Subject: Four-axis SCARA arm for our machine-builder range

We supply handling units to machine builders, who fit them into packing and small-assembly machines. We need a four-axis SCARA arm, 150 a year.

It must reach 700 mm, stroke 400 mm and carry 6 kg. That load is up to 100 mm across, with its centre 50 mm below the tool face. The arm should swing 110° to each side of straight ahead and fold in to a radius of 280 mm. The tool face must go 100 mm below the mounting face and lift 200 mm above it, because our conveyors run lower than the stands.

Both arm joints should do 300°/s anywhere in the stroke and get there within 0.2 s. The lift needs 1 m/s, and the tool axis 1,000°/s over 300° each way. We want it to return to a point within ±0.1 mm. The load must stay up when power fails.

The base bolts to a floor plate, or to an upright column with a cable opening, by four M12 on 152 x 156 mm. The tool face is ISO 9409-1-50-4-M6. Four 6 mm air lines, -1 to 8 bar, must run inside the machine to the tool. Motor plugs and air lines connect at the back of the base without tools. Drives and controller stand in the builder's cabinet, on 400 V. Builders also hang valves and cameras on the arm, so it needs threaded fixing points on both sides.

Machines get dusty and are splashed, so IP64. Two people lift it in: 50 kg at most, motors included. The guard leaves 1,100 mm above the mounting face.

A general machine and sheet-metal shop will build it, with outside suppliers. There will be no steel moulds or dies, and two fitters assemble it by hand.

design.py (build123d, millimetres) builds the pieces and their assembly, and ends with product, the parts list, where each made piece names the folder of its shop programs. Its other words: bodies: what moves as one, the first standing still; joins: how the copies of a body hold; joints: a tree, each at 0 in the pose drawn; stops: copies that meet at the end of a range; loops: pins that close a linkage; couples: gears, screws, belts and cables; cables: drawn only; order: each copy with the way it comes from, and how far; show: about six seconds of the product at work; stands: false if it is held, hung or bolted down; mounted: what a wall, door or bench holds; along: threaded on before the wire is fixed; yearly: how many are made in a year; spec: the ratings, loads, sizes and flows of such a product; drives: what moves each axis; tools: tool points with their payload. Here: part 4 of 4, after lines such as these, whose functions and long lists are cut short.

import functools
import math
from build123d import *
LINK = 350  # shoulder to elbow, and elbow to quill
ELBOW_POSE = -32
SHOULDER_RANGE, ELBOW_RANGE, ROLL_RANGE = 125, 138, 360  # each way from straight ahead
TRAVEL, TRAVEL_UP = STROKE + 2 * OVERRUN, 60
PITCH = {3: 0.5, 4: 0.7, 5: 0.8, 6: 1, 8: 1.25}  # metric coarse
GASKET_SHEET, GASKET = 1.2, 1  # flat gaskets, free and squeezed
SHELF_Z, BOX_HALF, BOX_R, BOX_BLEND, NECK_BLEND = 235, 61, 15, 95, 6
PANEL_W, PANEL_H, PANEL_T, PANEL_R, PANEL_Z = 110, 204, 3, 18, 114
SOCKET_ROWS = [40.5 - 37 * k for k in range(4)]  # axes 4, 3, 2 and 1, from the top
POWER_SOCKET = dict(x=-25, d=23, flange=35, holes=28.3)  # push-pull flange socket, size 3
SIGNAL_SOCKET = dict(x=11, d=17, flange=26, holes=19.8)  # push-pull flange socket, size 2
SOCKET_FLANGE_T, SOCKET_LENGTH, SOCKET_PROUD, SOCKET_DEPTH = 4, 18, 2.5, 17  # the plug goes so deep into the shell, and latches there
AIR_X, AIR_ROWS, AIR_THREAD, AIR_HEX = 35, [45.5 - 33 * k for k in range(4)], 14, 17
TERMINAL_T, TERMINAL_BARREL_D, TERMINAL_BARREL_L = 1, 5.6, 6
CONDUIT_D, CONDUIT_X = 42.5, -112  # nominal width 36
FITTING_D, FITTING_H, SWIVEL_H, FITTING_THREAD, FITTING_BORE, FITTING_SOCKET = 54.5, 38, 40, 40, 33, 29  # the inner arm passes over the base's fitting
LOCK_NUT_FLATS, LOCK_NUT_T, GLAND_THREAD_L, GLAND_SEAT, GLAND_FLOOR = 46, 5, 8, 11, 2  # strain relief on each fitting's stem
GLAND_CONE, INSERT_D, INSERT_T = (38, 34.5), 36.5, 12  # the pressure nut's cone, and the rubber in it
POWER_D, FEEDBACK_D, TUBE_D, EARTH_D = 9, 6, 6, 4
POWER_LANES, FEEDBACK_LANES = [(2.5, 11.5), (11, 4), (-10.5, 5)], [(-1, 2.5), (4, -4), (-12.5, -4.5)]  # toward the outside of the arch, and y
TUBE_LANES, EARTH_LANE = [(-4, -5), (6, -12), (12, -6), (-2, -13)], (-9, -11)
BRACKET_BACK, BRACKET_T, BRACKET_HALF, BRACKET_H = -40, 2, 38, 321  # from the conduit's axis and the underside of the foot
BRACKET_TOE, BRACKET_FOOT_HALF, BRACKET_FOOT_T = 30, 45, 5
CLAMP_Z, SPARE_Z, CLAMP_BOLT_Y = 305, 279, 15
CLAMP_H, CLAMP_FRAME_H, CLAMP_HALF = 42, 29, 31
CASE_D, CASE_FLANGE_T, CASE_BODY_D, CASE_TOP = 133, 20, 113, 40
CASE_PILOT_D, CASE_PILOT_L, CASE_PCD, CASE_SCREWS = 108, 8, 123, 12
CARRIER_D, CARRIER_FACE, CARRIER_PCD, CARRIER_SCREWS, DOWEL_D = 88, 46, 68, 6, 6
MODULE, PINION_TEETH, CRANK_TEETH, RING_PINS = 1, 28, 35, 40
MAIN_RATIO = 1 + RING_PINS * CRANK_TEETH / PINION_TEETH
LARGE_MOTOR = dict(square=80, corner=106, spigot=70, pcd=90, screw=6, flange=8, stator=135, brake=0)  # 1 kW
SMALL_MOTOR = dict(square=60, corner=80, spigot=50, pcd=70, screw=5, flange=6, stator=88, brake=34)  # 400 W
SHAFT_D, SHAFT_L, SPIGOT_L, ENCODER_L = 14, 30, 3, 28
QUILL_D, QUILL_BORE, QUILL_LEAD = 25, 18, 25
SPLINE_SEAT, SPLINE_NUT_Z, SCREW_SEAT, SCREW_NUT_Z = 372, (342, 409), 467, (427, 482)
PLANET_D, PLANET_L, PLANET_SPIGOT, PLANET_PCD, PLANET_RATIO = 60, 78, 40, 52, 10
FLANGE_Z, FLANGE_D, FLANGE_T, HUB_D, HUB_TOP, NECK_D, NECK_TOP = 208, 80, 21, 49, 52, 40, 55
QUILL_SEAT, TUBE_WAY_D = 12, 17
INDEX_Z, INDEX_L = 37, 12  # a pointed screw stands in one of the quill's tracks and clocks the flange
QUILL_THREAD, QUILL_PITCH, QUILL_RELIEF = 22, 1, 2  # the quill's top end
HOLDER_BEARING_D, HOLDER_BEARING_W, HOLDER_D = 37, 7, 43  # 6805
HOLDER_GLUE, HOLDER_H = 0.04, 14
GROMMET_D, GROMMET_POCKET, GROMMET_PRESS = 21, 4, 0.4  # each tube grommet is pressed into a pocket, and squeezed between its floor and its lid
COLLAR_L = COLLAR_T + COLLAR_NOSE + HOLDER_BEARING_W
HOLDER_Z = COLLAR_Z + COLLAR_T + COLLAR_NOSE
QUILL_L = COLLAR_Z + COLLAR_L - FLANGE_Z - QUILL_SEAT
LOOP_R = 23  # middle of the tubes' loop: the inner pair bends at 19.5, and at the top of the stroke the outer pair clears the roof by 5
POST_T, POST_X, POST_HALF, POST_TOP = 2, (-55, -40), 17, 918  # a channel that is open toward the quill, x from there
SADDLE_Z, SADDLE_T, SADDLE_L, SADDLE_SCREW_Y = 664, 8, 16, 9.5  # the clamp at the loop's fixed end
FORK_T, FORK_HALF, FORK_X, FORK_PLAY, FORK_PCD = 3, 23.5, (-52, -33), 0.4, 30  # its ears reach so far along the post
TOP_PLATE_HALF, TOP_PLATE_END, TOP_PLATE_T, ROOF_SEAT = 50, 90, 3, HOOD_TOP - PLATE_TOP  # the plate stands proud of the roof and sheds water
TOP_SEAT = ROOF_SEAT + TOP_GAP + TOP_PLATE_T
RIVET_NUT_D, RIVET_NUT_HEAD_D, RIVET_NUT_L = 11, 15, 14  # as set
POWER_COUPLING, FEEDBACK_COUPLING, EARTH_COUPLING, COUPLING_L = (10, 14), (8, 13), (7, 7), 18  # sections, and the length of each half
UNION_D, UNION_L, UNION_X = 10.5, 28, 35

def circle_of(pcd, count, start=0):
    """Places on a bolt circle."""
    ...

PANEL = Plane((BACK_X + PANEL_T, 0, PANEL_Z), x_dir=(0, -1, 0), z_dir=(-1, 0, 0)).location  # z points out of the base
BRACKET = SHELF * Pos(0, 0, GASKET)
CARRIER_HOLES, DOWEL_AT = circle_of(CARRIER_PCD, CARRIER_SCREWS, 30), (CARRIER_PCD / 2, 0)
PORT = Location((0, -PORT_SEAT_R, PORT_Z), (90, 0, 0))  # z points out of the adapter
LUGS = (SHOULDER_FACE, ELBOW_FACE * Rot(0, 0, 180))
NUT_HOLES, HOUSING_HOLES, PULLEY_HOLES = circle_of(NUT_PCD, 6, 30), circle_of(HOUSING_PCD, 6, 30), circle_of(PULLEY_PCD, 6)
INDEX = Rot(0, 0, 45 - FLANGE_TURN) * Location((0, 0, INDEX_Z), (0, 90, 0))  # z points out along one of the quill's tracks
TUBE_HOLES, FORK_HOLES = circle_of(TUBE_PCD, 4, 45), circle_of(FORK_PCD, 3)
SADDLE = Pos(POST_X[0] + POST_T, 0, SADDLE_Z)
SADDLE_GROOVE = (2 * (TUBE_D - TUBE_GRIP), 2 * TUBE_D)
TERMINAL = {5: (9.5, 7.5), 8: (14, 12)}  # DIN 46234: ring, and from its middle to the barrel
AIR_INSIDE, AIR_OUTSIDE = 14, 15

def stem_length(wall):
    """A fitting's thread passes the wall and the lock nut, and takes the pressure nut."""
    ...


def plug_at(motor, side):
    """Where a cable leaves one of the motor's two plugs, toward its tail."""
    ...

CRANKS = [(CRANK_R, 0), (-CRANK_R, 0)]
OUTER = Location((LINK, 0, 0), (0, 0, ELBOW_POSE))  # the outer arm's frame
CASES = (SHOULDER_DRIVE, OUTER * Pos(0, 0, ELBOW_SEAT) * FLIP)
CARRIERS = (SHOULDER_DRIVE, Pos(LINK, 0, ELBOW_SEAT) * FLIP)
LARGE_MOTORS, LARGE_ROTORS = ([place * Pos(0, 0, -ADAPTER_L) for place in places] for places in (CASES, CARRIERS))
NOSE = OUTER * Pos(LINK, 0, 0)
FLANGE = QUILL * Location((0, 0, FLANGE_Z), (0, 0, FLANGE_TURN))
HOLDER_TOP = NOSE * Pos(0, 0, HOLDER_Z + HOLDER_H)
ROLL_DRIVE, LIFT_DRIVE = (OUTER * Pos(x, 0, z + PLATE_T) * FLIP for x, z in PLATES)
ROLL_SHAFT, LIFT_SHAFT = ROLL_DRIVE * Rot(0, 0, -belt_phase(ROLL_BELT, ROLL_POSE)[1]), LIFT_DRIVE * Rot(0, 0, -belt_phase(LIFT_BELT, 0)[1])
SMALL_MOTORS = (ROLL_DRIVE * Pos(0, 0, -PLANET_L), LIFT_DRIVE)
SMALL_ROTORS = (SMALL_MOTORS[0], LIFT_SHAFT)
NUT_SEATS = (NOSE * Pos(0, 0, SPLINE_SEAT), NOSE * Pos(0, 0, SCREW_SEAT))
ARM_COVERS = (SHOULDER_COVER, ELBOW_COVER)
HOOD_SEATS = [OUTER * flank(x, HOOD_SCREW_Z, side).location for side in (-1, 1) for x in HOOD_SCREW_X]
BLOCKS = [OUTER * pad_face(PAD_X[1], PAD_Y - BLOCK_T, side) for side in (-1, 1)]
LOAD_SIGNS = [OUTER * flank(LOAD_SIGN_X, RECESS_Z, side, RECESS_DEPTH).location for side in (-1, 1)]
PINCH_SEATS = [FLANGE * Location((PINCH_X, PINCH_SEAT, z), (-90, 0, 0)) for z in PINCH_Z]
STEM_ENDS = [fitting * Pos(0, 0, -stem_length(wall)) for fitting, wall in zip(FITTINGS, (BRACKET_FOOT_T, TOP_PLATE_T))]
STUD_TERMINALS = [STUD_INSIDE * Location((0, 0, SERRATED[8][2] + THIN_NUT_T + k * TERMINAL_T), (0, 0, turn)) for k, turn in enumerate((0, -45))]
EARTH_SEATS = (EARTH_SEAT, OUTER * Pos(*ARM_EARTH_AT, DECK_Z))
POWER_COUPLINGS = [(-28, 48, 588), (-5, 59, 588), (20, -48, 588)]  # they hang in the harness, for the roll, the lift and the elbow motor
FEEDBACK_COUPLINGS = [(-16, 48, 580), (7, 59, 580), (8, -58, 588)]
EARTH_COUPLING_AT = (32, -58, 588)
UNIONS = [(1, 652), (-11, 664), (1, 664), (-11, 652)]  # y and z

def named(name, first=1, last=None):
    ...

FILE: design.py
def set_of(name, count, k):
    """The k-th set of count copies."""
    return named(name, (k - 1) * count + 1, k * count)


def point(place, x=0, y=0, z=0):
    return [round(v, 3) for v in (place * Pos(x, y, z)).position]


def way(place, x=0, y=0, z=1):
    return [round(v, 5) for v in (place * Pos(x, y, z)).position - place.position]


def female(d, points, z0, z1, pitch=None):
    return [{"male": False, "d": d, "pitch": pitch or PITCH[d], "from": [x, y, z0], "to": [x, y, z1]} for x, y in points]


def male(d, pitch, z0, z1):
    return [{"male": True, "d": d, "pitch": pitch, "from": [0, 0, z0], "to": [0, 0, z1]}]


def made(name, material, finish, **more):
    return {name: {"folder": name.lower().replace(" ", "_"), "material": material, "finish": finish, **more}}


def unit(name, material, finish, grams, **more):
    return {"bought": name, "material": material, "finish": finish, "grams": grams, **more}


def stainless(size):
    return {"bought": size, "finish": "stainless steel"}


GREY, BLACK, ANODISED = "#a9adba paint", "#0b0b0c paint", "#0d0d0e anodised aluminium"
LARGE = "AC servo motor 1 kW 400 V, flange 80, 3.2 N m, 9.5 N m peak, 3000 rpm, shaft seal, absolute encoder, PTC thermistor as thermal protector"
SMALL = "AC servo motor 400 W 400 V, flange 60, 1.27 N m, 4.5 N m peak, 3000 rpm, 24 V brake, absolute encoder, PTC thermistor as thermal protector"
CYCLOID = "cycloidal gearbox size 25 with spur input stage and main bearings, 51 to 1, 245 N m"
PLANETARY = "planetary gearbox size 60, 10 to 1, 15 N m"
SCREW_SPLINE = "ball screw spline 25 x 25, hollow, with two rotary nuts, 8 kN, 125 N m of torque, 230 N m of static moment"

POWER_PAIR = "in-line connector, 6 pins, keyed and latched, 600 V, 9 A"
FEEDBACK_PAIR = "in-line connector, 8 pins, keyed and latched, 60 V, 3 A"
EARTH_PAIR = "in-line connector, 1 pin for 4 mm2, latched, 32 A"
SHAFT_THREAD = female(5, [(0, 0)], SHAFT_L, SHAFT_L - 12.5)


def socket_threads(socket):
    return female(3, circle_of(socket["holes"] * math.sqrt(2), 4, 45), 0, -SOCKET_FLANGE_T)


PIECES = {
    **made("Base", "aluminium A356", GREY),
    **made("Base cover", "aluminium 5052-H32", "aluminium"),
    **made("Base gasket", "foam", "black foam"),
    **made("Type plate", "aluminium 5052-H32", ANODISED),
    **made("Connector panel", "stainless steel 304", "stainless steel"),
    **made("Panel gasket", "rubber NBR", "black rubber"),
    **made("Conduit bracket", "steel DC01", BLACK),
    **made("Bracket foot", "mild steel S235", BLACK),
    **made("Bracket gasket", "rubber NBR", "black rubber"),
    **made("Cable grommet", "rubber NBR", "black rubber"),
    **made("Motor adapter", "aluminium 6061-T6", "aluminium"),
    **made("Input pinion", "case-hardening steel 16MnCr5", "bright steel"),
    **made("Pinion cap", "steel C45", "blackened steel"),
    **made("Inner arm", "aluminium A356", BLACK),
    **made("Arm cover", "aluminium 5052-H32", ANODISED),
    **made("Cover gasket", "foam", "black foam"),
    **made("Stop lug", "steel C45", BLACK),
    **made("Lug damper", "rubber", "black rubber"),
    **made("Outer arm", "aluminium A356", GREY),
    **made("Pad block", "aluminium 6061-T6", GREY),
    **made("Load sign", "aluminium 5052-H32", "#f2b705 paint"),
    **made("Nut housing", "aluminium 6061-T6", "aluminium"),
    **made("Spline pulley", "aluminium 6061-T6", "aluminium"),
    **made("Screw pulley", "aluminium 6061-T6", "aluminium"),
    **made("Roll plate", "aluminium 6061-T6", "aluminium"),
    **made("Lift plate", "aluminium 6061-T6", "aluminium"),
    **made("Belt cam", "aluminium 6061-T6", "aluminium"),
    **made("Tool flange", "aluminium 6061-T6", ANODISED),
    **made("Stop collar", "steel C45", "blackened steel"),
    **made("Nut buffer", "rubber NBR", "black rubber"),
    **made("Tube post", "aluminium 5052-H32", "aluminium"),
    **made("Post foot", "aluminium 5052-H32", "aluminium"),
    **made("Tube clamp", "aluminium 6061-T6", "aluminium"),
    **made("Holder fork", "acetal (POM)", "white plastic"),
    **made("Buffer", "rubber NBR", "black rubber"),
    **made("Tube holder", "aluminium 6061-T6", "aluminium"),
    **made("Tube grommet", "rubber NBR", "black rubber"),
    **made("Conduit support", "steel DC01", "zinc steel"),
    **made("Support foot", "mild steel S235", "zinc steel"),
    **made("Hood", "HDPE", "#111112 plastic"),
    **made("Hood gasket", "foam", "black foam"),
    **made("Hood sleeve", "stainless steel 303", "stainless steel"),
    **made("Top plate", "aluminium 5052-H32", ANODISED),
    **made("Top gasket", "foam", "black foam"),
    **made("Roof pad", "foam", "black foam"),
    "Large motor stator": unit(LARGE, "aluminium", "black paint", 2500),
    "Large motor rotor": unit(LARGE, "steel", "bright steel", 1000, threads=SHAFT_THREAD),
    "Large motor encoder": unit(LARGE, "aluminium", "dark grey plastic", 200),
    "Small motor stator": unit(SMALL, "aluminium", "black paint", 950),
    "Small motor rotor": unit(SMALL, "steel", "bright steel", 400, threads=SHAFT_THREAD),
    "Small motor brake": unit(SMALL, "steel", "grey steel", 430),
    "Small motor encoder": unit(SMALL, "aluminium", "dark grey plastic", 120),
    "Gearbox case": unit(CYCLOID, "steel", "grey steel", 1350),
    "Gearbox carrier": unit(CYCLOID, "steel", "bright steel", 1400, threads=female(8, CARRIER_HOLES, CARRIER_FACE, CARRIER_FACE - 16) + female(10, [(0, 0)], CARRIER_FACE, CARRIER_FACE - 10, 1)),
    "Cycloid disc": unit(CYCLOID, "bearing steel", "bright steel", 290),
    "Crank gear": unit(CYCLOID, "steel", "bright steel", 105),
    "Gearbox main bearing": unit(CYCLOID, "bearing steel", "bright steel", 120),
    "Gearbox seal": unit(CYCLOID, "rubber NBR", "black rubber", 15),
    "Roll gearbox case": unit(PLANETARY, "steel", "grey steel", 620, threads=female(5, circle_of(PLANET_PCD, 4, 45), 0, -10) + female(5, circle_of(SMALL_MOTOR["pcd"], 4, 45), -PLANET_L, 16 - PLANET_L)),
    "Roll gearbox output": unit(PLANETARY, "steel", "bright steel", 300, threads=SHAFT_THREAD),
    "Roll gearbox input": unit(PLANETARY, "steel", "bright steel", 80),
    "Quill": unit(SCREW_SPLINE, "bearing steel", "bright steel", 1080, threads=male(QUILL_THREAD, QUILL_PITCH, QUILL_L - COLLAR_L + QUILL_RELIEF / 2, QUILL_L)),
    "Ball spline nut": unit(SCREW_SPLINE, "bearing steel", "bright steel", 380, threads=female(5, PULLEY_HOLES, SPLINE_NUT_Z[1] - SPLINE_SEAT, SPLINE_NUT_Z[1] - SPLINE_SEAT - 9)),
    "Ball screw nut": unit(SCREW_SPLINE, "bearing steel", "bright steel", 330, threads=female(5, PULLEY_HOLES, SCREW_NUT_Z[0] - SCREW_SEAT, SCREW_NUT_Z[0] - SCREW_SEAT + 9)),
    "Nut support bearing": unit(SCREW_SPLINE, "bearing steel", "grey steel", 200),
    "Roll belt": unit("timing belt HTD 5M, 15 wide, endless, 650 long, 130 teeth", "rubber", "black rubber", 35, flexible=True),
    "Lift belt": unit("timing belt HTD 3M, 12 wide, endless, 432 long, 144 teeth", "rubber", "black rubber", 13, flexible=True),
    "Roll drive pulley": unit("timing pulley HTD 5M, 30 teeth, 15 mm belt, bore 14, keyway, counterbore 21", "aluminium 6061", "aluminium", 94),
    "Lift drive pulley": unit("timing pulley HTD 3M, 60 teeth, 12 mm belt, bore 14, keyway, counterbore 21", "aluminium 6061", "aluminium", 120),
    "Holder bearing inner": {"bought": "BEARING 6805"},
    "Holder bearing outer": {"bought": "BEARING 6805"},
    "Quill wiper": unit("rod wiper seal 25 x 33 x 5, nbr", "rubber", "black rubber", 3),
    "Case O-ring": {"bought": "ORING 108x2"},
    "Adapter O-ring": {"bought": "ORING 108x2"},
    "Motor O-ring": {"bought": "ORING 74x2"},
    "Rim O-ring": {"bought": "ORING 130x2"},
    "Sleeve O-ring": {"bought": "ORING 8x1.5"},
    "Plug ring": unit("flat sealing ring DIN 7603 10 x 14 x 1, copper, for M10", "copper", "copper", 0.7),
    "Grease plug": unit("screw plug DIN908 M10x1, steel, hexagon socket 5", "mild steel S235", "zinc steel", 7.3, threads=male(10, 1, -1.5, -8)),
    "Shaft key": unit("parallel key DIN6885 A 5 x 5 x 16, steel C45", "steel C45", "bright steel", 2.9),
    "Locking element": unit("taper locking element 14 x 18 x 6.3, slit rings, steel, 20 N m", "steel", "bright steel", 4.9),  # its two rings are drawn as one
    "Power coupling socket": unit(POWER_PAIR, "PA6", "white plastic", 3.5),
    "Power coupling plug": unit(POWER_PAIR, "PA6", "white plastic", 3),
    "Feedback coupling socket": unit(FEEDBACK_PAIR, "PA6", "black plastic", 2.5),
    "Feedback coupling plug": unit(FEEDBACK_PAIR, "PA6", "black plastic", 2),
    "Earth coupling socket": unit(EARTH_PAIR, "PA6", "green plastic", 2),
    "Earth coupling plug": unit(EARTH_PAIR, "PA6", "green plastic", 1.5),
    "Tube union": unit("push-in pneumatic straight union, 6 mm tube, 10 bar", "acetal (POM)", "black plastic", 3.5),
    # Sockets, bulkheads and fittings come with flat seals of their own, which aren't drawn
    "Power socket": unit("push-pull circular connector size 3, 6 pins, flush flange socket, 630 V, 16 A, IP67", "zinc", "black plastic", 55, threads=socket_threads(POWER_SOCKET)),
    "Feedback socket": unit("push-pull circular connector size 2, 8 pins, flush flange socket, 60 V, 3 A, IP67", "zinc", "black plastic", 28, threads=socket_threads(SIGNAL_SOCKET)),
    "Air bulkhead": unit("push-in pneumatic bulkhead union M14x1, 6 mm tube, 10 bar", "brass", "nickel", 22, threads=male(AIR_THREAD, 1, 0, -AIR_INSIDE)),
    "Bulkhead nut": unit("hex lock nut M14x1, 17 across flats, 4 high", "brass", "nickel", 3, threads=female(AIR_THREAD, [(0, 0)], 0, 4, 1)),
    "Conduit fitting": unit("straight fitting for corrugated conduit, width 36, M40x1.5, IP66", "PA6", "black plastic", 50, threads=male(FITTING_THREAD, 1.5, 0, -stem_length(BRACKET_FOOT_T))),
    "Swivel fitting": unit("swivel fitting for corrugated conduit, width 36, M40x1.5, IP66", "PA6", "black plastic", 62, threads=male(FITTING_THREAD, 1.5, 0, -stem_length(TOP_PLATE_T))),
    "Fitting nut": unit("hex lock nut M40x1.5, 46 across flats, 5 high", "brass", "nickel", 26.5, threads=female(FITTING_THREAD, [(0, 0)], 0, LOCK_NUT_T, 1.5)),
    "Pressure nut": unit("pressure nut M40x1.5 for a multiple sealing insert, 46 across flats", "PA6", "black plastic", 17, threads=female(FITTING_THREAD, [(0, 0)], -GLAND_THREAD_L, 1.5, 1.5)),
    "Edge guard": unit("edge protection strip, U-profile for 2 mm sheet, 275 long", "rubber EPDM", "black rubber", 5, flexible=True),
    "Conduit clamp": unit("hinged holder for corrugated conduit, width 36, two M6 inserts", "PA6", "black plastic", 70, threads=[
        {"male": False, "d": 6, "pitch": 1, "from": [BRACKET_BACK + BRACKET_T, s * CLAMP_BOLT_Y, 0], "to": [BRACKET_BACK + BRACKET_T + 13, s * CLAMP_BOLT_Y, 0]} for s in (-1, 1)]),
    "Earth stud": {"bought": "ROD M8x58", "finish": "brass"},
    "Stud lock nut": {"bought": "ISO4035 M8", "finish": "brass"},
    "Stud lock washer": unit("serrated lock washer DIN 6798 A 8.4", "stainless steel", "stainless steel", 0.7),
    "Earth lock washer": unit("serrated lock washer DIN 6798 A 5.3", "stainless steel", "stainless steel", 0.25),
    "Stud terminal": unit("crimp ring terminal DIN 46234 M8, 4-6 mm2", "copper", "tin", 1.8),
    "Earth terminal": unit("crimp ring terminal DIN 46234 M5, 4-6 mm2", "copper", "tin", 1.2),
    "Earth nut": {"bought": "ISO4032 M8", "finish": "brass"},
    "Carrier dowel": unit("diamond locating pin 6 x 15, shank m6, head f7 and 7.5 long, hardened steel", "hardened steel, 60 HRC", "ground steel", 2.7),
    "Lug dowel": unit("hardened dowel pin 6 m6 x 16, steel, ISO 8734", "hardened steel, 60 HRC", "ground steel", 3.55),
    "Standoff": {"bought": "STANDOFF M4x8"},
    "Blanking nut": unit("blind rivet nut M8, flat head, sheet 0.5-3, steel", "steel", "zinc steel", 6.5, threads=female(8, [(0, 0)], 8 - RIVET_NUT_L, -RIVET_NUT_L), set=True),
    "Index screw": unit("set screw ISO 4027 M4x12, cone point", "steel", "blackened steel", 0.9, threads=male(4, PITCH[4], 0, 1.5 - INDEX_L)),
    # Every screw and the stop collar go in with thread locker, which also seals those that pass a cover.
    # The blanking screw draws the top plate's tongue onto the head of the rivet nut in the roof.
    **{name: stainless(size) for name, size in {
        "Earth washer": "ISO7089 M8", "Washer M5": "ISO7089 M5", "Washer M6": "ISO7089 M6", "Shield stud": "ISO4017 M6x25", "Shield nut": "ISO4032 M6", "Clamp bolt": "ISO4017 M6x16",
        "Socket screw": "ISO4762 M3x8", "Bracket screw": "ISO4762 M5x16", "Block screw": "ISO4762 M4x10", "Lug screw": "ISO4762 M4x16",
        "Cover screw": "ISO7380 M4x10", "Elbow cover screw": "ISO4762 M4x12", "Washer M4": "ISO7089 M4", "Top screw": "ISO7380 M4x10", "Hood screw": "ISO7380 M6x16",
        "Blanking screw": "ISO7380 M8x20"}.items()},
    **{name: {"bought": size} for name, size in {
        "Case screw": "ISO4762 M5x55", "Carrier screw": "ISO4762 M8x25", "Large motor screw": "ISO4762 M6x20", "Pinion screw": "ISO4762 M5x12", "Housing screw": "ISO4762 M4x25",
        "Nut flange screw": "ISO4762 M4x16", "Pulley screw": "ISO7380 M5x12", "Plate screw": "ISO4762 M5x20", "Roll gearbox screw": "ISO4762 M5x16", "Small motor screw": "ISO4762 M5x14",
        "Support screw": "ISO4762 M5x16", "Clamp screw": "ISO4762 M5x25", "Earth screw": "ISO4762 M5x12", "Carrier washer": "ISO7089 M8", "Cam screw": "ISO4762 M4x25",
        "Fork screw": "ISO4762 M3x8", "Tube clamp screw": "ISO4762 M3x10"}.items()},
}


def drive_case(k):
    """The copies of main drive k that go with its gearbox's case."""
    single = ("Motor adapter", "Motor O-ring", "Adapter O-ring", "Rim O-ring", "Case O-ring", "Plug ring", "Grease plug", "Large motor stator", "Large motor encoder", "Gearbox case", "Gearbox seal")
    return [f"{name}-{k}" for name in single] + set_of("Large motor screw", 4, k) + set_of("Gearbox main bearing", 2, k) + set_of("Case screw", CASE_SCREWS, k)


def drive_rotor(k):
    return [f"{name}-{k}" for name in ("Large motor rotor", "Shaft key", "Input pinion", "Locking element", "Pinion cap", "Pinion screw")]


COUPLINGS = (("Power", 3), ("Feedback", 3), ("Earth", 1))
BODIES = {
    "base": ["Base-1"],
    "shoulder rotor": drive_rotor(1),
    "inner arm": ["Inner arm-1", *named("Cover screw", 13, 16), *named("Plug ring", 3, 4), *named("Grease plug", 3, 4), *[copy for name, count in (
        ("Gearbox carrier", 2), ("Cycloid disc", 4), ("Carrier screw", 12), ("Carrier washer", 12), ("Carrier dowel", 2), ("Cover gasket", 2), ("Arm cover", 2),
        ("Stop lug", 2), ("Lug screw", 4), ("Lug dowel", 4), ("Lug damper", 4), ("Washer M4", 4), ("Elbow cover screw", 4)) for copy in named(name, 1, count)]],
    **{f"crank {k}": named("Crank gear", k) for k in (1, 2, 3, 4)},
    "elbow rotor": drive_rotor(2),
    "outer arm": ["Outer arm-1", *drive_case(2), "Swivel fitting-1", "Fitting nut-2", "Cable grommet-2", "Pressure nut-2",
                  "Earth terminal-2", "Earth lock washer-2", "Earth screw-2", *named("Washer M5", 5, 15), *[copy for name, count in (
        ("Pad block", 2), ("Block screw", 4), ("Load sign", 2), ("Quill wiper", 1), ("Nut housing", 1), ("Housing screw", 6), ("Nut support bearing", 2), ("Nut flange screw", 12), ("Roll belt", 1), ("Lift belt", 1),
        ("Roll plate", 1), ("Lift plate", 1), ("Plate screw", 8), ("Roll gearbox case", 1), ("Roll gearbox screw", 4), ("Small motor stator", 2), ("Small motor brake", 2), ("Small motor encoder", 2),
        ("Small motor screw", 8), ("Conduit support", 1), ("Support foot", 1), ("Support screw", 3), ("Standoff", 3), ("Hood gasket", 1), ("Hood", 1), ("Top gasket", 1), ("Top plate", 1), ("Blanking screw", 1),
        ("Blanking nut", 1), ("Roof pad", 1), ("Top screw", 3), ("Hood screw", 6), ("Hood sleeve", 6), ("Sleeve O-ring", 6), ("Edge guard", 1),
        ("Belt cam", 4), ("Cam screw", 4), ("Tube post", 1), ("Post foot", 1), ("Tube clamp", 1), ("Tube clamp screw", 2), ("Nut buffer", 1), ("Tube union", 4),
        *[(f"{kind} coupling {half}", count) for kind, count in COUPLINGS for half in ("socket", "plug")]) for copy in named(name, 1, count)]],
    "roll rotor": ["Small motor rotor-1", "Shaft key-3", "Roll gearbox input-1"],
    "roll pulley": ["Roll gearbox output-1", "Shaft key-5", "Roll drive pulley-1", "Pinion cap-3", "Pulley screw-13"],
    "spline nut": ["Ball spline nut-1", "Spline pulley-1", *set_of("Pulley screw", 6, 1)],
    "lift rotor": ["Small motor rotor-2", "Shaft key-4", "Lift drive pulley-1", "Pinion cap-4", "Pulley screw-14"],
    "screw nut": ["Ball screw nut-1", "Screw pulley-1", *set_of("Pulley screw", 6, 2)],
    "quill": ["Quill-1", "Tool flange-1", "Stop collar-1", *named("Clamp screw", 1, 2), "Index screw-1", "Buffer-1", "Holder bearing inner-1", "Tube grommet-2"],
    "tube holder": ["Tube holder-1", "Holder bearing outer-1", "Tube grommet-1", "Holder fork-1", *named("Fork screw", 1, 3)],
}


def hinge(name, on_body, moves, place, z=0, **more):
    return {"name": name, "type": "hinge", "on": on_body, "moves": moves, "at": point(place, z=z), "axis": [0, 0, 1], **more}


JOINTS = [
    # The controller keeps shoulder and elbow within these ranges, in which the arm clears its base, bracket and conduit in every pose.
    # Each way, the shoulder's damper meets at 126 degrees and has 5.3 of stroke; the arm would reach the conduit at 135. The elbow's meets at 138.8, and holds that drive's peak torque short of the bracket.
    hinge("shoulder", "base", "inner arm", CASES[0], CASE_FLANGE_T, range=[-SHOULDER_RANGE, SHOULDER_RANGE]),
    hinge("elbow", "inner arm", "outer arm", CASES[1], CASE_FLANGE_T, range=[-ELBOW_RANGE - ELBOW_POSE, ELBOW_RANGE - ELBOW_POSE]),
    hinge("roll", "outer arm", "spline nut", NUT_SEATS[0], range=[-ROLL_RANGE, ROLL_RANGE]),
    {"name": "lift", "type": "slide", "on": "spline nut", "moves": "quill", "at": point(NUT_SEATS[0]), "axis": [0, 0, 1], "range": [TRAVEL_UP - TRAVEL, TRAVEL_UP]},
    hinge("shoulder rotor", "base", "shoulder rotor", LARGE_MOTORS[0], -7),
    hinge("elbow rotor", "outer arm", "elbow rotor", LARGE_MOTORS[1], -7),
    *[hinge(f"crank {2 * k + j + 1}", "inner arm", f"crank {2 * k + j + 1}", CARRIERS[k] * Pos(*CRANKS[j])) for k in (0, 1) for j in (0, 1)],
    hinge("roll pulley", "outer arm", "roll pulley", ROLL_DRIVE, -7),
    hinge("roll rotor", "outer arm", "roll rotor", SMALL_MOTORS[0], -7),
    hinge("screw nut", "outer arm", "screw nut", NUT_SEATS[1]),
    hinge("lift rotor", "outer arm", "lift rotor", SMALL_MOTORS[1], -7),
    hinge("tube holder", "quill", "tube holder", NOSE, HOLDER_Z + HOLDER_BEARING_W / 2),
]
COUPLES = [
    *[{"follows": f"crank {k}", "drive": joint, "ratio": sense * RING_PINS, "between": [f"Crank gear-{k}", output], "unit": True}
      for k, joint, sense, output in ((1, "shoulder", -1, "Cycloid disc-1"), (2, "shoulder", -1, "Cycloid disc-1"), (3, "elbow", 1, "Gearbox case-2"), (4, "elbow", 1, "Gearbox case-2"))],
    {"follows": "shoulder rotor", "drive": "shoulder", "ratio": MAIN_RATIO, "between": ["Input pinion-1", "Crank gear-1"], "planet": True},
    {"follows": "elbow rotor", "drive": "elbow", "ratio": -MAIN_RATIO, "between": ["Input pinion-2", "Crank gear-3"], "planet": True},
    {"follows": "roll pulley", "drive": "roll", "between": ["Roll drive pulley-1", "Spline pulley-1"], "belt": "Roll belt-1"},
    {"follows": "roll rotor", "drive": "roll pulley", "ratio": PLANET_RATIO, "between": ["Roll gearbox input-1", "Roll gearbox output-1"], "unit": True},
    # The screw nut also turns 1 to 1 with the roll axis, so that the quill keeps its height; only the lift's share is listed
    {"follows": "screw nut", "drive": "lift", "ratio": -360 / QUILL_LEAD, "between": ["Ball screw nut-1", "Quill-1"], "unit": True},
    {"follows": "lift rotor", "drive": "screw nut", "between": ["Lift drive pulley-1", "Screw pulley-1"], "belt": "Lift belt-1"},
]


# ---------------------------------------------------------------- order of assembly
def put(copies, source=(0, 0, 1), travel=30):
    return {"put": [copies] if isinstance(copies, str) else copies, "from": list(source), "travel": travel}


def first(*copies):
    return {"put": list(copies)}


def group(name, *steps):
    return {"group": name, "steps": list(steps)}


def main_drive(k, joint):
    """Adapter, gearbox and motor, put together on the bench; the motor goes in last, and comes out first."""
    out, back = way(CASES[k - 1]), way(CASES[k - 1], z=-1)
    gearbox = [f"Gearbox {part}-{k}" for part in ("case", "carrier", "seal")] + [copy for name in ("Gearbox main bearing", "Cycloid disc", "Crank gear") for copy in set_of(name, 2, k)]
    return [
        group(f"{joint} motor", first(*[f"Large motor {part}-{k}" for part in ("stator", "rotor", "encoder")]), put(f"Shaft key-{k}", way(LARGE_ROTORS[k - 1], 1, 0, 0), 10),
              put(f"Input pinion-{k}", out, 40), put(f"Locking element-{k}", out, 15), put(f"Pinion cap-{k}", out, 15), put(f"Pinion screw-{k}", out, 25)),
        group(f"{joint} drive", first(f"Motor adapter-{k}"), put(f"Adapter O-ring-{k}", back, 15), put(f"Rim O-ring-{k}", out, 10), put(f"Motor O-ring-{k}", back, 10), put(f"Case O-ring-{k}", out, 10), put(gearbox, out, 30),
              put(f"@{joint} motor", back, 45), put(set_of("Large motor screw", 4, k), back, 170))]


def fix_drive(k, joint):
    out, port = way(CASES[k - 1]), way(CASES[k - 1] * PORT)
    return [put(f"@{joint} drive", out, 240), put(set_of("Case screw", CASE_SCREWS, k), out, 70), put(f"Plug ring-{k}", port, 15), put(f"Grease plug-{k}", port, 25)]


def close_arm(k, *screws):
    out, deck = way(ARM_COVERS[k - 1]), way(CARRIERS[k - 1])
    return [*[put(set_of(name, CARRIER_SCREWS, k), deck, 90) for name in ("Carrier washer", "Carrier screw")], put(f"Plug ring-{k + 2}", deck, 80), put(f"Grease plug-{k + 2}", deck, 90),
            put(f"Cover gasket-{k}", out, 10), put(f"Arm cover-{k}", out, 10), *[put(copies, out, 20) for copies in screws]]


def earth_screw(k, source, travel):
    return [put(f"Earth {name}-{k}", source, travel) for name in ("terminal", "lock washer", "screw")]


def tension(k, belt):
    """The plate is screwed down loosely, drawn back by its cams until the belt sounds its note, and tightened."""
    return [{"put": [belt], "in_place": "threaded"}, put(set_of("Belt cam", 2, k), Z_UP, 240), put(set_of("Cam screw", 2, k), Z_UP, 250),
            put(set_of("Washer M5", 4, k + 1), Z_UP, 240), put(set_of("Plate screw", 4, k), Z_UP, 250)]


def small_motor(k):
    return group(f"small motor {k}", first(*[f"Small motor {part}-{k}" for part in ("stator", "rotor", "brake", "encoder")]), put(f"Shaft key-{k + 2}", way(SMALL_ROTORS[k - 1], 1, 0, 0), 10))


Z_UP, Z_DOWN, REAR, FRONT = (0, 0, 1), (0, 0, -1), (-1, 0, 0), (1, 0, 0)
FLANKS = [way(HOOD_SEATS[0]), way(HOOD_SEATS[-1])]
ORDER = [
    first("Base-1"), put("Type plate-1", (0, -1, 0), 40),
    *main_drive(1, "shoulder"), *fix_drive(1, "shoulder"),
    group("bracket", first("Bracket foot-1"), put("Conduit bracket-1", Z_UP, 10), put("Conduit fitting-1", Z_UP, 340), put("Fitting nut-1", Z_DOWN, 15), put("Cable grommet-1", Z_DOWN, 15),
          put("Pressure nut-1", Z_DOWN, 25)),
    put("Bracket gasket-1", Z_UP, 55), put("@bracket", Z_UP, 80), put(named("Washer M5", 1, 4), Z_UP, 330), put(named("Bracket screw", 1, 4), Z_UP, 340),
    put("Conduit clamp-1", FRONT, 20), put(named("Washer M6", 2, 3), REAR, 10), put(named("Clamp bolt", 1, 2), REAR, 20),
    # All dowels are pressed into the bare inner arm, so no press force passes through a gearbox. Each diamond pin goes down onto an anvil that stands under the deck, with its lands across the radius.
    group("inner arm", first("Inner arm-1"), *[put(f"Carrier dowel-{k}", way(LUGS[k - 1]), 45) for k in (1, 2)], *[step for k in (1, 2) for step in (
        put(set_of("Lug dowel", 2, k), way(LUGS[k - 1]), 15), put(f"Stop lug-{k}", way(LUGS[k - 1]), 15), put(set_of("Lug screw", 2, k), way(LUGS[k - 1]), 25),
        *[put(copy, way(LUGS[k - 1]), 20) for copy in set_of("Lug damper", 2, k)])]),
    # Each labyrinth is packed with grease before its link goes on
    put("@inner arm", Z_UP, 50), *close_arm(1, named("Cover screw", 13, 16)),
    *main_drive(2, "elbow"),
    group("outer arm", first("Outer arm-1"), *fix_drive(2, "elbow"), *[step for k in (1, 2) for step in (put(f"Pad block-{k}", way(BLOCKS[k - 1]), 15), put(set_of("Block screw", 2, k), way(BLOCKS[k - 1]), 20), put(f"Load sign-{k}", way(LOAD_SIGNS[k - 1]), 15))]),
    put("@outer arm", Z_UP, 50), *close_arm(2, named("Washer M4", 1, 4), named("Elbow cover screw", 1, 4)), *earth_screw(2, Z_UP, 180),
    group("support", first("Support foot-1"), put("Conduit support-1", Z_UP, 10), put(named("Standoff", 1, 3), Z_DOWN, 15), {"put": ["Edge guard-1"], "in_place": "threaded"}),
    put("@support", Z_UP, 280), put(named("Washer M5", 13, 15), Z_UP, 320), put(named("Support screw", 1, 3), Z_UP, 330),
    put("Quill wiper-1", Z_UP, 155), put(["Nut support bearing-1", "Ball spline nut-1"], Z_UP, 150), put(set_of("Nut flange screw", 6, 1), Z_UP, 130),
    put("Spline pulley-1", Z_UP, 95), put(set_of("Pulley screw", 6, 1), Z_UP, 90),
    # Each belt is laid loosely round its nut's pulley before the next unit goes over it, and is tensioned at the step that names it
    small_motor(1),
    group("roll drive", first("Roll gearbox case-1", "Roll gearbox output-1", "Roll gearbox input-1"), put("Roll plate-1", Z_DOWN, 45), put(named("Roll gearbox screw", 1, 4), Z_DOWN, 50),
          put("Shaft key-5", way(ROLL_SHAFT, 1, 0, 0), 10), put("Roll drive pulley-1", Z_DOWN, 35), put("Pinion cap-3", Z_DOWN, 10), put("Pulley screw-13", Z_DOWN, 20),
          put("@small motor 1", Z_UP, 40), put(set_of("Small motor screw", 4, 1), Z_UP, 170)),
    put("@roll drive", Z_UP, 95), *tension(1, "Roll belt-1"),
    # The quill slides into the spline nut and rests on a stand. The screw nut is run off its transfer sleeve onto the open top of the helix, and centres its housing before that is screwed down.
    put("Quill-1", Z_UP, 290),
    group("screw nut", first("Nut housing-1"), put(["Nut support bearing-2", "Ball screw nut-1"], Z_UP, 50), put(set_of("Nut flange screw", 6, 2), Z_UP, 30),
          put("Screw pulley-1", Z_DOWN, 20), put(set_of("Pulley screw", 6, 2), Z_DOWN, 20), put("Nut buffer-1", Z_UP, 20)),
    put("@screw nut", Z_UP, 440), put("Stop collar-1", Z_UP, 20),
    group("post", first("Post foot-1"), put("Tube post-1", Z_UP, 10), put("Tube clamp-1", way(NOSE, 1, 0, 0), 25), put(named("Tube clamp screw", 1, 2), way(NOSE, -1, 0, 0), 15)),
    {"put": ["@post"], "path": [way(NOSE, -6, 0, 0), [0, 0, 30]]}, put(named("Housing screw", 1, 6), Z_UP, 460),
    small_motor(2),
    group("lift drive", first("Lift plate-1"), put("@small motor 2", Z_UP, 40), put(set_of("Small motor screw", 4, 2), Z_UP, 170), put("Lift drive pulley-1", Z_DOWN, 30),
          put("Pinion cap-4", Z_DOWN, 10), put("Pulley screw-14", Z_DOWN, 20)),
    put("@lift drive", Z_UP, 70), *tension(2, "Lift belt-1"),
    group("flange", first("Tool flange-1"), put("Tube grommet-2", Z_UP, 55)),
    put("Buffer-1", Z_DOWN, 60), put("@flange", Z_DOWN, 50), put("Index screw-1", way(FLANGE * INDEX), 30), put(named("Clamp screw", 1, 2), way(PINCH_SEATS[0]), 55),
    put(["Holder bearing inner-1", "Holder bearing outer-1"], Z_UP, 12), put("Tube holder-1", Z_UP, 12), put("Tube grommet-1", Z_UP, 10), put("Holder fork-1", Z_UP, 75), put(named("Fork screw", 1, 3), Z_UP, 75),
    # The couplings are mated above the open roof and fed down through it; here they come before the hood
    *[put([f"{kind} coupling socket-{k}", f"{kind} coupling plug-{k}"], way(OUTER, 0, side, 0), 50)
      for kind, k, side in (("Power", 1, 1), ("Feedback", 1, 1), ("Power", 2, 1), ("Feedback", 2, 1), ("Power", 3, -1), ("Feedback", 3, -1), ("Earth", 1, -1))],
    put(named("Tube union", 1, 4), way(OUTER, -1, 0, 0), 130),
    put("Hood gasket-1", Z_UP, 530), put("Roof pad-1", Z_UP, 15),
    group("hood", first("Hood-1"), put("Blanking nut-1", Z_UP, 20)), put("@hood", Z_UP, 470), put("Top gasket-1", Z_UP, 20),
    # For service: take out the top plate's four screws, lift it 150, part the couplings and unions under it and lay it aside with the conduit. The hood then lifts right off.
    group("top plate", first("Top plate-1"), put("Swivel fitting-1", Z_UP, 20), put("Fitting nut-2", Z_DOWN, 15), put("Cable grommet-2", Z_DOWN, 15), put("Pressure nut-2", Z_DOWN, 25)),
    put("@top plate", Z_UP, 40), put(named("Top screw", 1, 3), Z_UP, 60), put("Blanking screw-1", Z_UP, 60),
    *[put(set_of(name, 3, k), FLANKS[k - 1], 20) for k in (1, 2) for name in ("Sleeve O-ring", "Hood sleeve", "Hood screw")],
    group("panel", first("Connector panel-1"), put(named("Power socket", 1, 4) + named("Feedback socket", 1, 4), FRONT, 10), put(named("Socket screw", 1, 32), REAR, 15),
          put(named("Air bulkhead", 1, 4), REAR, 20), put(named("Bulkhead nut", 1, 4), FRONT, 20), put(["Earth stud-1", "Shield stud-1"], FRONT, 45),
          put(["Stud lock washer-1", "Washer M6-1"], REAR, 40), put(["Earth nut-1", "Shield nut-1"], REAR, 40), *[put(copy, REAR, 35) for copy in ("Earth washer-1", "Stud lock washer-2", "Earth nut-2", "Earth washer-2", "Earth nut-3")],
          *[put(copy, FRONT, 25) for copy in ("Stud lock washer-3", "Stud lock nut-1", "Stud terminal-1", "Stud terminal-2", "Earth washer-3", "Earth nut-4")]),
    *earth_screw(1, REAR, 40), put("Panel gasket-1", REAR, 15), put("@panel", REAR, 30), put(named("Cover screw", 7, 12), REAR, 45),
    put("Base gasket-1", Z_DOWN, 15), put("Base cover-1", Z_DOWN, 15), put(named("Cover screw", 1, 6), Z_DOWN, 20),
]

# ---------------------------------------------------------------- cables
# The drives, their fuses, the 24 V supply and the two-channel stop circuit stand in the buyer's cabinet.
# A stop is of category 1 (SS1): the drives brake all axes at peak torque, the shoulder from full speed with 6 kg in 0.15 s and 27 degrees; then their torque is cut and the brakes close.
#   If the supply or a drive fails, that drive's rest contacts short its motor through braking resistors, so the unbraked shoulder and elbow don't coast.
#   The drives' current limits hold the elbow to 180 N m; the resistors brake the shoulder with 360 N m and the elbow with 120, at full speed.
#   Over the last 48 degrees of the shoulder's range, and the last 30 of the elbow's, the speed toward the stop falls from 360 to 60 degrees a second.
#   The resistors alone then leave 5 J for the shoulder's damper and 1 J for the elbow's; each takes 15.
# Motor power, 400 V three-phase from one drive each, by the power sockets (630 V, 16 A), rows from the top for axes 4, 3, 2, 1:
#   shoulder and elbow motor 3 A, 9 A peak, 4 x 0.75 mm2; lift and roll motor 1.3 A, 5 A peak, 4 x 0.5 mm2; screened, for flexing, 9 across.
# Brakes of lift and roll, 24 V 0.3 A each from the drives' brake outputs: a pair of 0.25 mm2 in those two power cables.
# Encoders (5 V 0.15 A) and winding thermistors, from and to each drive, by the feedback sockets: one cable a motor.
#   Each cable is drawn in with its contacts crimped on, which then snap into the socket and the coupling; a pressure nut grips the bundle at each end of the conduit.
#   Under the top plate every line from the conduit ends in a coupling or a union; a service loop behind each lets it be drawn out through the roof.
# Protective earth, 4 mm2: from the brass stud, locked to the bare panel, to the base's earth screw, and through the conduit to the outer arm's; these hold nothing else.
#   Each motor has its own core.
# Air, -1 to 8 bar: four tubes 6 x 4 from the bulkheads through conduit, tower and quill to the tool.
# Between clamp and swivel the conduit hangs free. The tubes' loop rolls between the post and the holder, by half the quill's travel; here their points go with one link each
ARCH = [("base", CONDUIT_X, SHELF_Z + GASKET + CLAMP_Z + CLAMP_H / 2, 0), ("base", -83, 761, 18), ("inner arm", 88, 942, 69), ("inner arm", 249, 938, 119), ("inner arm", 330, 852, 154)]  # body, x, z, lean


def arch(out=0, y=0):
    """From the clamp to the hood's fitting, so far outside the conduit's middle."""
    points = [[body, [x - out * math.cos(math.radians(a)), y, z + out * math.sin(math.radians(a))], [math.sin(math.radians(a)), 0, math.cos(math.radians(a))]] for body, x, z, a in ARCH]
    return [*points, ["outer arm", [LINK + out, y, TOP_SEAT + SWIVEL_H], Z_DOWN]]


def in_hood(x, y, z, heading):
    return ["outer arm", point(OUTER, x, y, z), way(OUTER, *heading)]


def conduit_run(out, y):
    """From the grommet in the base to the one under the hood's roof."""
    return [["base", point(STEM_ENDS[0], -out, y, -INSERT_T), Z_UP], *arch(out, y), ["outer arm", [LINK + out, y, STEM_ENDS[1].position.Z - INSERT_T], Z_DOWN]]


def from_panel(x, row, depth, rise):
    """From the back of a panel part, turning up with the radius rise; without one it runs straight to the grommet."""
    start = point(PANEL, x, row, -depth)
    return [["base", start, FRONT], *[["base", [start[0] + rise, 0.7 * start[1], start[2] + rise], Z_UP]] * bool(rise)]


def to_plug(place, motor, side, body="outer arm"):
    x, y, z = plug_at(motor, side)
    return [[body, point(place, x, y, z - 10), way(place)], [body, point(place, x, y, z), way(place)]]


def at_coupling(place, end):
    """A cable's end at a coupling; end is 1 at its socket and -1 at its plug."""
    return in_hood(*place[:2], place[2] + end * COUPLING_L, Z_DOWN)


def service_loop(place, x, z):
    """Down from a coupling's plug, round at the height z, and up again at x."""
    r, y = (x - place[0]) / 2, place[1]
    return [at_coupling(place, -1), in_hood(place[0], y, z, Z_DOWN), in_hood(x - r, y, z - abs(r), (r / abs(r), 0, 0)), in_hood(x, y, z, Z_UP)]


def motor_cables(socket, d, side, finish, lanes, couplings, loops):
    """One socket column's cables, as far as the couplings and on from there; side is the plug's side as the arm stands."""
    plugs = [to_plug(place, motor, -side) for place, motor in ((SMALL_MOTORS[0], SMALL_MOTOR), (SMALL_MOTORS[1], SMALL_MOTOR), (LARGE_MOTORS[1], LARGE_MOTOR))]
    runs = [[*from_panel(socket["x"], row, SOCKET_LENGTH, rise), *conduit_run(*lane), at_coupling(place, 1)] for row, rise, lane, place in zip(SOCKET_ROWS, (0, 30, 40), lanes, couplings)]
    runs += [[*service_loop(place, *loop), *[in_hood(*p) for p in points], *plug] for place, (loop, *points), plug in zip(couplings, loops, plugs)]
    runs.append([["base", point(PANEL, socket["x"], SOCKET_ROWS[3], -SOCKET_LENGTH), FRONT], *to_plug(LARGE_MOTORS[0], LARGE_MOTOR, side, "base")])
    return [{"d": d, "finish": finish, "through": run} for run in runs]

POWER_LOOPS = [  # where each loop rises and turns, then the points on to the motor
    ((32, 555), (32, 48, 608, Z_UP), (53, 26, 637, (0.76, -0.65, 0))),
    ((53, 555), (53, 59, 600, Z_UP), (82, 57, 629, FRONT), (130, 48, 629, (0.9, -0.4, 0)), (188, 10, 570, Z_DOWN)),
    ((-40, 560), (-40, -48, 594, Z_UP), (-43, -19, 623, (-0.12, 1, 0)), (-46, 10, 594, Z_DOWN))]
FEEDBACK_LOOPS = [
    ((22, 555), (22, 48, 600, Z_UP), (44, 12, 632, (0.6, -0.8, 0)), (62, -5, 630, (0.8, -0.45, -0.4))),
    ((44, 555), (44, 59, 600, Z_UP), (82, 57, 639, FRONT), (135, 46, 639, (0.8, -0.6, 0)), (170, -2, 610, (0.4, -0.5, -0.75)), (188, -10, 560, Z_DOWN)),
    ((-28, 560), (-28, -58, 577, Z_UP), (-36, -34, 603, (-0.35, 0.94, 0)))]
TUBE_ENDS = [((-9, 3), (3, 120, 13), (31, 51, 30)), ((10, -3), (28, 115, 15), (59, 38, 34)), ((5, 4), (25, 114, 26), (55, 94, 90)), ((-3, -4), (14, 115, 20), (64, 68, 90))]  # at the flange; x, z, lean twice
TURN_R, SLACK_Z = 26, (684, 706)  # the tubes' service loop stands in the foot of the tower, and turns up through the post's window


def air_tubes(k):
    """From a bulkhead to its union, and from there through clamp, loop and quill to the tool."""
    ((x0, y0), *hanging), (union_y, union_z) = TUBE_ENDS[k], UNIONS[k]
    dx, dy = TUBE_HOLES[(1, 3, 0, 2)[k]]
    x, y, _ = point(NOSE)
    leg, turn, loop = LINK - 2 * LOOP_R, SADDLE_Z - 12, HOLDER_Z + HOLDER_H + TRAVEL_UP / 2  # the loop's fixed leg; the heights of the bend below it and of its own middle
    held = (LINK + SADDLE.position.X + (SADDLE_GROOVE[0] - math.copysign(SADDLE_GROOVE[0] / 2, dx)) / 2, math.copysign(TUBE_D / 2, dy))
    union = [in_hood(UNION_X + along, union_y, union_z, FRONT) for along in (0, UNION_L / 2 - 1, UNION_L / 2 + 1, UNION_L)]  # each tube is pushed in to its stop
    supply = [*from_panel(AIR_X, AIR_ROWS[k], AIR_INSIDE - PANEL_T, (0, 24, 31, 38)[k]), *conduit_run(*TUBE_LANES[k]), *union[:2]]
    onward = [
        *union[2:], in_hood(81 - 1.1 * dx, union_y, 666 + 1.1 * dx, (1, 0, 1)), in_hood(115, dy, 682 + dx, FRONT),
        in_hood(leg - 5 * TURN_R, dy, SLACK_Z[0] - TURN_R + dx, FRONT), *[in_hood(leg - 4 * TURN_R - dx, dy, z, Z_UP) for z in SLACK_Z],
        in_hood(leg - 3 * TURN_R, dy, SLACK_Z[1] + TURN_R + dx, FRONT), in_hood(leg - 2 * TURN_R + dx, dy, SLACK_Z[1], Z_DOWN),
        in_hood(leg - 2 * TURN_R + dx, dy, turn, Z_DOWN), in_hood(leg - TURN_R, dy, turn - TURN_R + dx, FRONT), in_hood(*held, turn, Z_UP), in_hood(*held, SADDLE_Z + SADDLE_T, Z_UP),
        in_hood(leg - dx, dy, loop, Z_UP), in_hood(LINK - LOOP_R, dy, loop + LOOP_R + dx, FRONT), in_hood(LINK + dx, dy, loop, Z_DOWN),
        ["tube holder", point(HOLDER_TOP, dx, dy), Z_DOWN], ["quill", point(NOSE, dx, dy, FLANGE_Z + QUILL_SEAT - GROMMET_POCKET), Z_DOWN], ["quill", [x + x0, y + y0, FLANGE_Z - 20], Z_DOWN],
        *[["quill", [x + reach, y + y0 * 2, z], [math.sin(math.radians(a)), 0, -math.cos(math.radians(a))]] for reach, z, a in hanging]]
    return [{"d": TUBE_D, "finish": "black plastic", "through": run} for run in (supply, onward)]


def at_terminal(body, place, d, sense):
    """A wire's end in a ring terminal's barrel; sense is 1 where it arrives and -1 where it leaves."""
    return [body, point(place, -TERMINAL[d][1] - TERMINAL_BARREL_L, 0, TERMINAL_BARREL_D / 2 + 0.1), way(place, sense, 0, 0)]


CABLES = [
    {"d": CONDUIT_D, "finish": "#2d2d2d plastic", "through": [["base", point(BRACKET, z=BRACKET_FOOT_T + FITTING_H - FITTING_SOCKET), Z_UP], *arch(), ["outer arm", [LINK, 0, TOP_SEAT + SWIVEL_H - FITTING_SOCKET], Z_DOWN]]},
    *motor_cables(POWER_SOCKET, POWER_D, 1, "orange rubber", POWER_LANES, POWER_COUPLINGS, POWER_LOOPS),
    *motor_cables(SIGNAL_SOCKET, FEEDBACK_D, -1, "green rubber", FEEDBACK_LANES, FEEDBACK_COUPLINGS, FEEDBACK_LOOPS),
    *[tube for k in range(4) for tube in air_tubes(k)],
    {"d": EARTH_D, "finish": "yellow rubber", "through": [at_terminal("base", STUD_TERMINALS[0], 8, -1), ["base", [-130, 4, 186], FRONT], *conduit_run(*EARTH_LANE), at_coupling(EARTH_COUPLING_AT, 1)]},
    {"d": EARTH_D, "finish": "yellow rubber", "through": [*service_loop(EARTH_COUPLING_AT, -14, 475), in_hood(-14, -57, 500, Z_UP), in_hood(3, -52, 517, FRONT), in_hood(20, -48, 500, Z_DOWN),
                                                           in_hood(14, -50, 456, Z_DOWN), at_terminal("outer arm", EARTH_SEATS[1], 5, 1)]},
    {"d": EARTH_D, "finish": "yellow rubber", "through": [at_terminal("base", STUD_TERMINALS[1], 8, -1), ["base", [-126, -4, 170], FRONT], ["base", [-108, -18, 162], (0, -1, 0)],
                                                           ["base", [-121, -37, 166], REAR], at_terminal("base", EARTH_SEATS[0], 5, 1)]},
]

product = {
    "name": "Four-axis SCARA arm, 700 mm reach, 400 mm stroke, 6 kg",
    "yearly": 150,
    "pieces": PIECES,
    "bodies": BODIES,
    "joins": [
        ["Conduit bracket-1", "Bracket foot-1", "weld"], ["Conduit support-1", "Support foot-1", "weld"], ["Tube post-1", "Post foot-1", "weld"], ["Type plate-1", "Base-1", "glue"],
        *[[copy, "Outer arm-1", "glue"] for copy in named("Load sign", 1, 2)],
        ["Quill wiper-1", "Outer arm-1", "press"], ["Tool flange-1", "Quill-1", "clamp"], ["Buffer-1", "Quill-1", "press"],
        ["Holder bearing inner-1", "Stop collar-1", "glue"], ["Holder bearing outer-1", "Tube holder-1", "glue"],
        *[["Nut buffer-1", copy, "press"] for copy in set_of("Nut flange screw", 6, 2)], *[[copy, "Inner arm-1", "press"] for copy in named("Lug dowel", 1, 4)],
        *[[copy, f"Stop lug-{k}", "glue"] for k in (1, 2) for copy in set_of("Lug damper", 2, k)],
        ["Tube grommet-1", "Tube holder-1", "press"], ["Tube grommet-2", "Tool flange-1", "press"],
        *[[copy, "Inner arm-1", "press"] for copy in named("Carrier dowel", 1, 2)], *[[copy, "Conduit support-1", "press"] for copy in named("Standoff", 1, 3)], ["Blanking nut-1", "Hood-1", "crimp"],
    ],
    "joints": JOINTS,
    "loops": [{"between": ["outer arm", "tube holder"], "type": "slot", "at": point(HOLDER_TOP, sum(POST_X) / 2, 0, FORK_T / 2), "axis": way(NOSE, 1, 0, 0), "along": [0, 0, 1]}],  # the fork on the post
    "couples": COUPLES,
    "stops": [{"joint": "lift", "at": TRAVEL_UP, "between": ["Buffer-1", "Outer arm-1"]}, {"joint": "lift", "at": TRAVEL_UP - TRAVEL, "between": ["Stop collar-1", "Nut buffer-1"]}],
    "drives": [
        {"joint": "shoulder", "by": ["Large motor stator-1", "Large motor rotor-1"], "rated": 120, "peak": 360, "speed": 360, "brake": False},
        {"joint": "elbow", "by": ["Large motor stator-2", "Large motor rotor-2"], "rated": 120, "peak": 180, "speed": 360, "brake": False},  # what the quill bears; the drive's current limit holds the motor to it
        {"joint": "lift", "by": ["Small motor stator-2", "Small motor rotor-2"], "rated": 280, "peak": 1000, "speed": 1250, "brake": True, "with": "roll"},
        {"joint": "roll", "by": ["Small motor stator-1", "Small motor rotor-1"], "rated": 8, "peak": 15, "speed": 1200, "brake": True},  # what the belt bears; the drive's current limit holds the motor to it
    ],
    "tools": [{"on": "Tool flange-1", "at": point(NOSE, z=FLANGE_Z), "payload_kg": 6}],
    "cables": CABLES,
    "order": ORDER,
    "show": [
        {"move": {"shoulder": 40, "elbow": -45, "lift": 40}, "seconds": 1}, {"move": {"lift": -170}, "seconds": 0.6}, {"move": {"lift": 50}, "seconds": 0.6},
        {"move": {"shoulder": -60, "elbow": 110, "roll": 180}, "seconds": 1.4}, {"move": {"lift": -170, "roll": 360}, "seconds": 0.7}, {"move": {"lift": 50}, "seconds": 0.6},
        {"move": {"shoulder": 0, "elbow": 0, "lift": 0, "roll": 0}, "seconds": 1.2},
    ],
    "stands": False,
    "mounted": ["Base-1"],
    "spec": {
        "grams": 45000,
        "volts": 400, "ip": 64,
        "mates": [["Tool flange-1", "PCD 50"]],
    },
}
